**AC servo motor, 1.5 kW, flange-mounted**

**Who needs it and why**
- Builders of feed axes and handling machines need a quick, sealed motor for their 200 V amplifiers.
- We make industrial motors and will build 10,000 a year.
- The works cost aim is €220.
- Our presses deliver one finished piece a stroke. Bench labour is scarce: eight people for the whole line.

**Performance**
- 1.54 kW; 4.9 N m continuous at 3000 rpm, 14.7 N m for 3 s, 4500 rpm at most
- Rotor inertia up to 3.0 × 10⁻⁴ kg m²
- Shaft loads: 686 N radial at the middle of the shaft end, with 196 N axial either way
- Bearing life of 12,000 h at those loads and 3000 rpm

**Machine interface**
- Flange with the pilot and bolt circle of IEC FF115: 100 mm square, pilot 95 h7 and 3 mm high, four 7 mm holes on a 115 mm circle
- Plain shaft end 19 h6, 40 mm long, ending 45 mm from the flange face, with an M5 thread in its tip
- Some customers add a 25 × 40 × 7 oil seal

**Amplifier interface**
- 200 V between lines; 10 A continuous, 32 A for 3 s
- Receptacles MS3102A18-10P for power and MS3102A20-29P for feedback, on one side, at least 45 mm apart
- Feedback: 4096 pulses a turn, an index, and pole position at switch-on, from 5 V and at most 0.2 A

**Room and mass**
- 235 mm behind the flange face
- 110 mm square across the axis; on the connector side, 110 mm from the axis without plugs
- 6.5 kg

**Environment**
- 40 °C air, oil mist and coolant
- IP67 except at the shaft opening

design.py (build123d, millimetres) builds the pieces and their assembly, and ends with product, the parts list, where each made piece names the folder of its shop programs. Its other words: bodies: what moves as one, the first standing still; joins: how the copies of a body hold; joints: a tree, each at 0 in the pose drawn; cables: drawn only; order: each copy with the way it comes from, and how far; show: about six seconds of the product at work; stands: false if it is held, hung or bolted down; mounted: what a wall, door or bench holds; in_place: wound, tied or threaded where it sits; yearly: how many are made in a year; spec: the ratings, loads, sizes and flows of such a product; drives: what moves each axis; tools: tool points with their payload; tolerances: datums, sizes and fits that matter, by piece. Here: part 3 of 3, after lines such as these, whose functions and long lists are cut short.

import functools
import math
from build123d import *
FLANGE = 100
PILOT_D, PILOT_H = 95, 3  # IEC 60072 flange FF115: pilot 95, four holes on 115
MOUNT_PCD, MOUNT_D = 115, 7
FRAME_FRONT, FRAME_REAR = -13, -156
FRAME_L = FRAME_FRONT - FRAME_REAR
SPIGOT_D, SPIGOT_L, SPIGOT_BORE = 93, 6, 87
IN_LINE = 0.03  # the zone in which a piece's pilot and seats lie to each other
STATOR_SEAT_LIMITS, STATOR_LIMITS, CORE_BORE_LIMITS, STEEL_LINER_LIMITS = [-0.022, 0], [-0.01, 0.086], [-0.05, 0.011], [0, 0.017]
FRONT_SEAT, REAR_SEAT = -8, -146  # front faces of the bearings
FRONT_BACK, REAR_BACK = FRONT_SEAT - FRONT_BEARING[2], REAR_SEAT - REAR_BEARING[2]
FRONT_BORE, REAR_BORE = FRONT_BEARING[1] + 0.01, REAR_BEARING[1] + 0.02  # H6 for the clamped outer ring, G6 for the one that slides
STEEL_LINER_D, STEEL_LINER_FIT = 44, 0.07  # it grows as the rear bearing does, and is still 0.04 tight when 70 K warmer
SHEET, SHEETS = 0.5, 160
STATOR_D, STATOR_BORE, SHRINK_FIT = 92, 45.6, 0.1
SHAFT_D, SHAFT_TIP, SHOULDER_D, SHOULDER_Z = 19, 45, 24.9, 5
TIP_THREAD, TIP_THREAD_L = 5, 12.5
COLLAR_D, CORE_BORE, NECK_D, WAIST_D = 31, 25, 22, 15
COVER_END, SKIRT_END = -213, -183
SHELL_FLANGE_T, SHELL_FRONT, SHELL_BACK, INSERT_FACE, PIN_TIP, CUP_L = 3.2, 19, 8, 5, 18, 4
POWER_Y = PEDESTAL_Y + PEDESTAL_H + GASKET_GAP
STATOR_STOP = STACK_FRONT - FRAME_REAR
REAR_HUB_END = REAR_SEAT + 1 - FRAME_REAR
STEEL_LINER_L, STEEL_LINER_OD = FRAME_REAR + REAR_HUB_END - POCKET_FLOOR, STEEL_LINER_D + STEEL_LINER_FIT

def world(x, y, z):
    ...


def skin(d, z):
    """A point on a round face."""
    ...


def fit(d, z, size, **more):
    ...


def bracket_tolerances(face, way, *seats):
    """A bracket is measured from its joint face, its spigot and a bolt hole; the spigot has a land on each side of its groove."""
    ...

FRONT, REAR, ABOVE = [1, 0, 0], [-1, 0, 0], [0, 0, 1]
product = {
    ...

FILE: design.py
    "tolerances": {
        "Frame": {"datums": [[0, FLANGE / 2, FRAME_L], skin(SPIGOT_D, FRAME_L - SPIGOT_L / 2)],
                  "features": [fit(SPIGOT_D, FRAME_L - SPIGOT_L / 2, "JS6"), fit(SPIGOT_D, SPIGOT_L / 2, "JS6", position=IN_LINE),
                               fit(STATOR_D, STATOR_STOP / 2, STATOR_SEAT_LIMITS)]},
        "Stator lamination": {"features": [fit(STATOR_D + SHRINK_FIT, SHEET / 2, STATOR_LIMITS)]},
        "Rotor lamination": {"features": [fit(CORE_BORE, SHEET / 2, CORE_BORE_LIMITS)]},
        "Front bracket": bracket_tolerances(FRAME_FRONT, -1, fit(FRONT_BORE, (FRONT_SEAT + FRONT_BACK) / 2, "JS6", position=IN_LINE), fit(PILOT_D, PILOT_H / 2, "h7", position=IN_LINE)),
        "Rear bracket": bracket_tolerances(0, 1, fit(STEEL_LINER_D, REAR_HUB_END / 2, "H7", position=IN_LINE)),
        "Bearing liner": {"features": [fit(STEEL_LINER_OD, STEEL_LINER_L / 2, STEEL_LINER_LIMITS), fit(REAR_BORE, STEEL_LINER_L / 2, "JS6")]},  # its bore is sized last, in the bracket
        "Shaft": {"features": [fit(SHAFT_D, (SHOULDER_Z + SHAFT_TIP) / 2, "h6")]},
    },
    "stands": False,
    "mounted": ["Front bracket-1"],
    # O-rings, gaskets and screw seals close the body; only the shaft's opening is left, and the optional oil seal closes that.
    "spec": {
        "grams": 5800, "volts": 200, "watts": 1540,
        "size": [SHAFT_TIP - COVER_END, FLANGE, FLANGE / 2 + POWER_Y + SHELL_FLANGE_T + SHELL_FRONT],
        "mates": [["Front bracket-1", f"PCD {MOUNT_PCD}"], ["Shaft-1", f"M{TIP_THREAD}"]],
        "loads": [{"on": "Shaft-1", "newtons": 686, "way": [0, 0, -1], "at": world(0, 0, (SHOULDER_Z + SHAFT_TIP) / 2)},
                  {"on": "Shaft-1", "newtons": 196, "way": REAR, "at": world(0, 0, SHAFT_TIP)}, {"joint": "shaft", "newton_metres": 14.7}],
    },
}
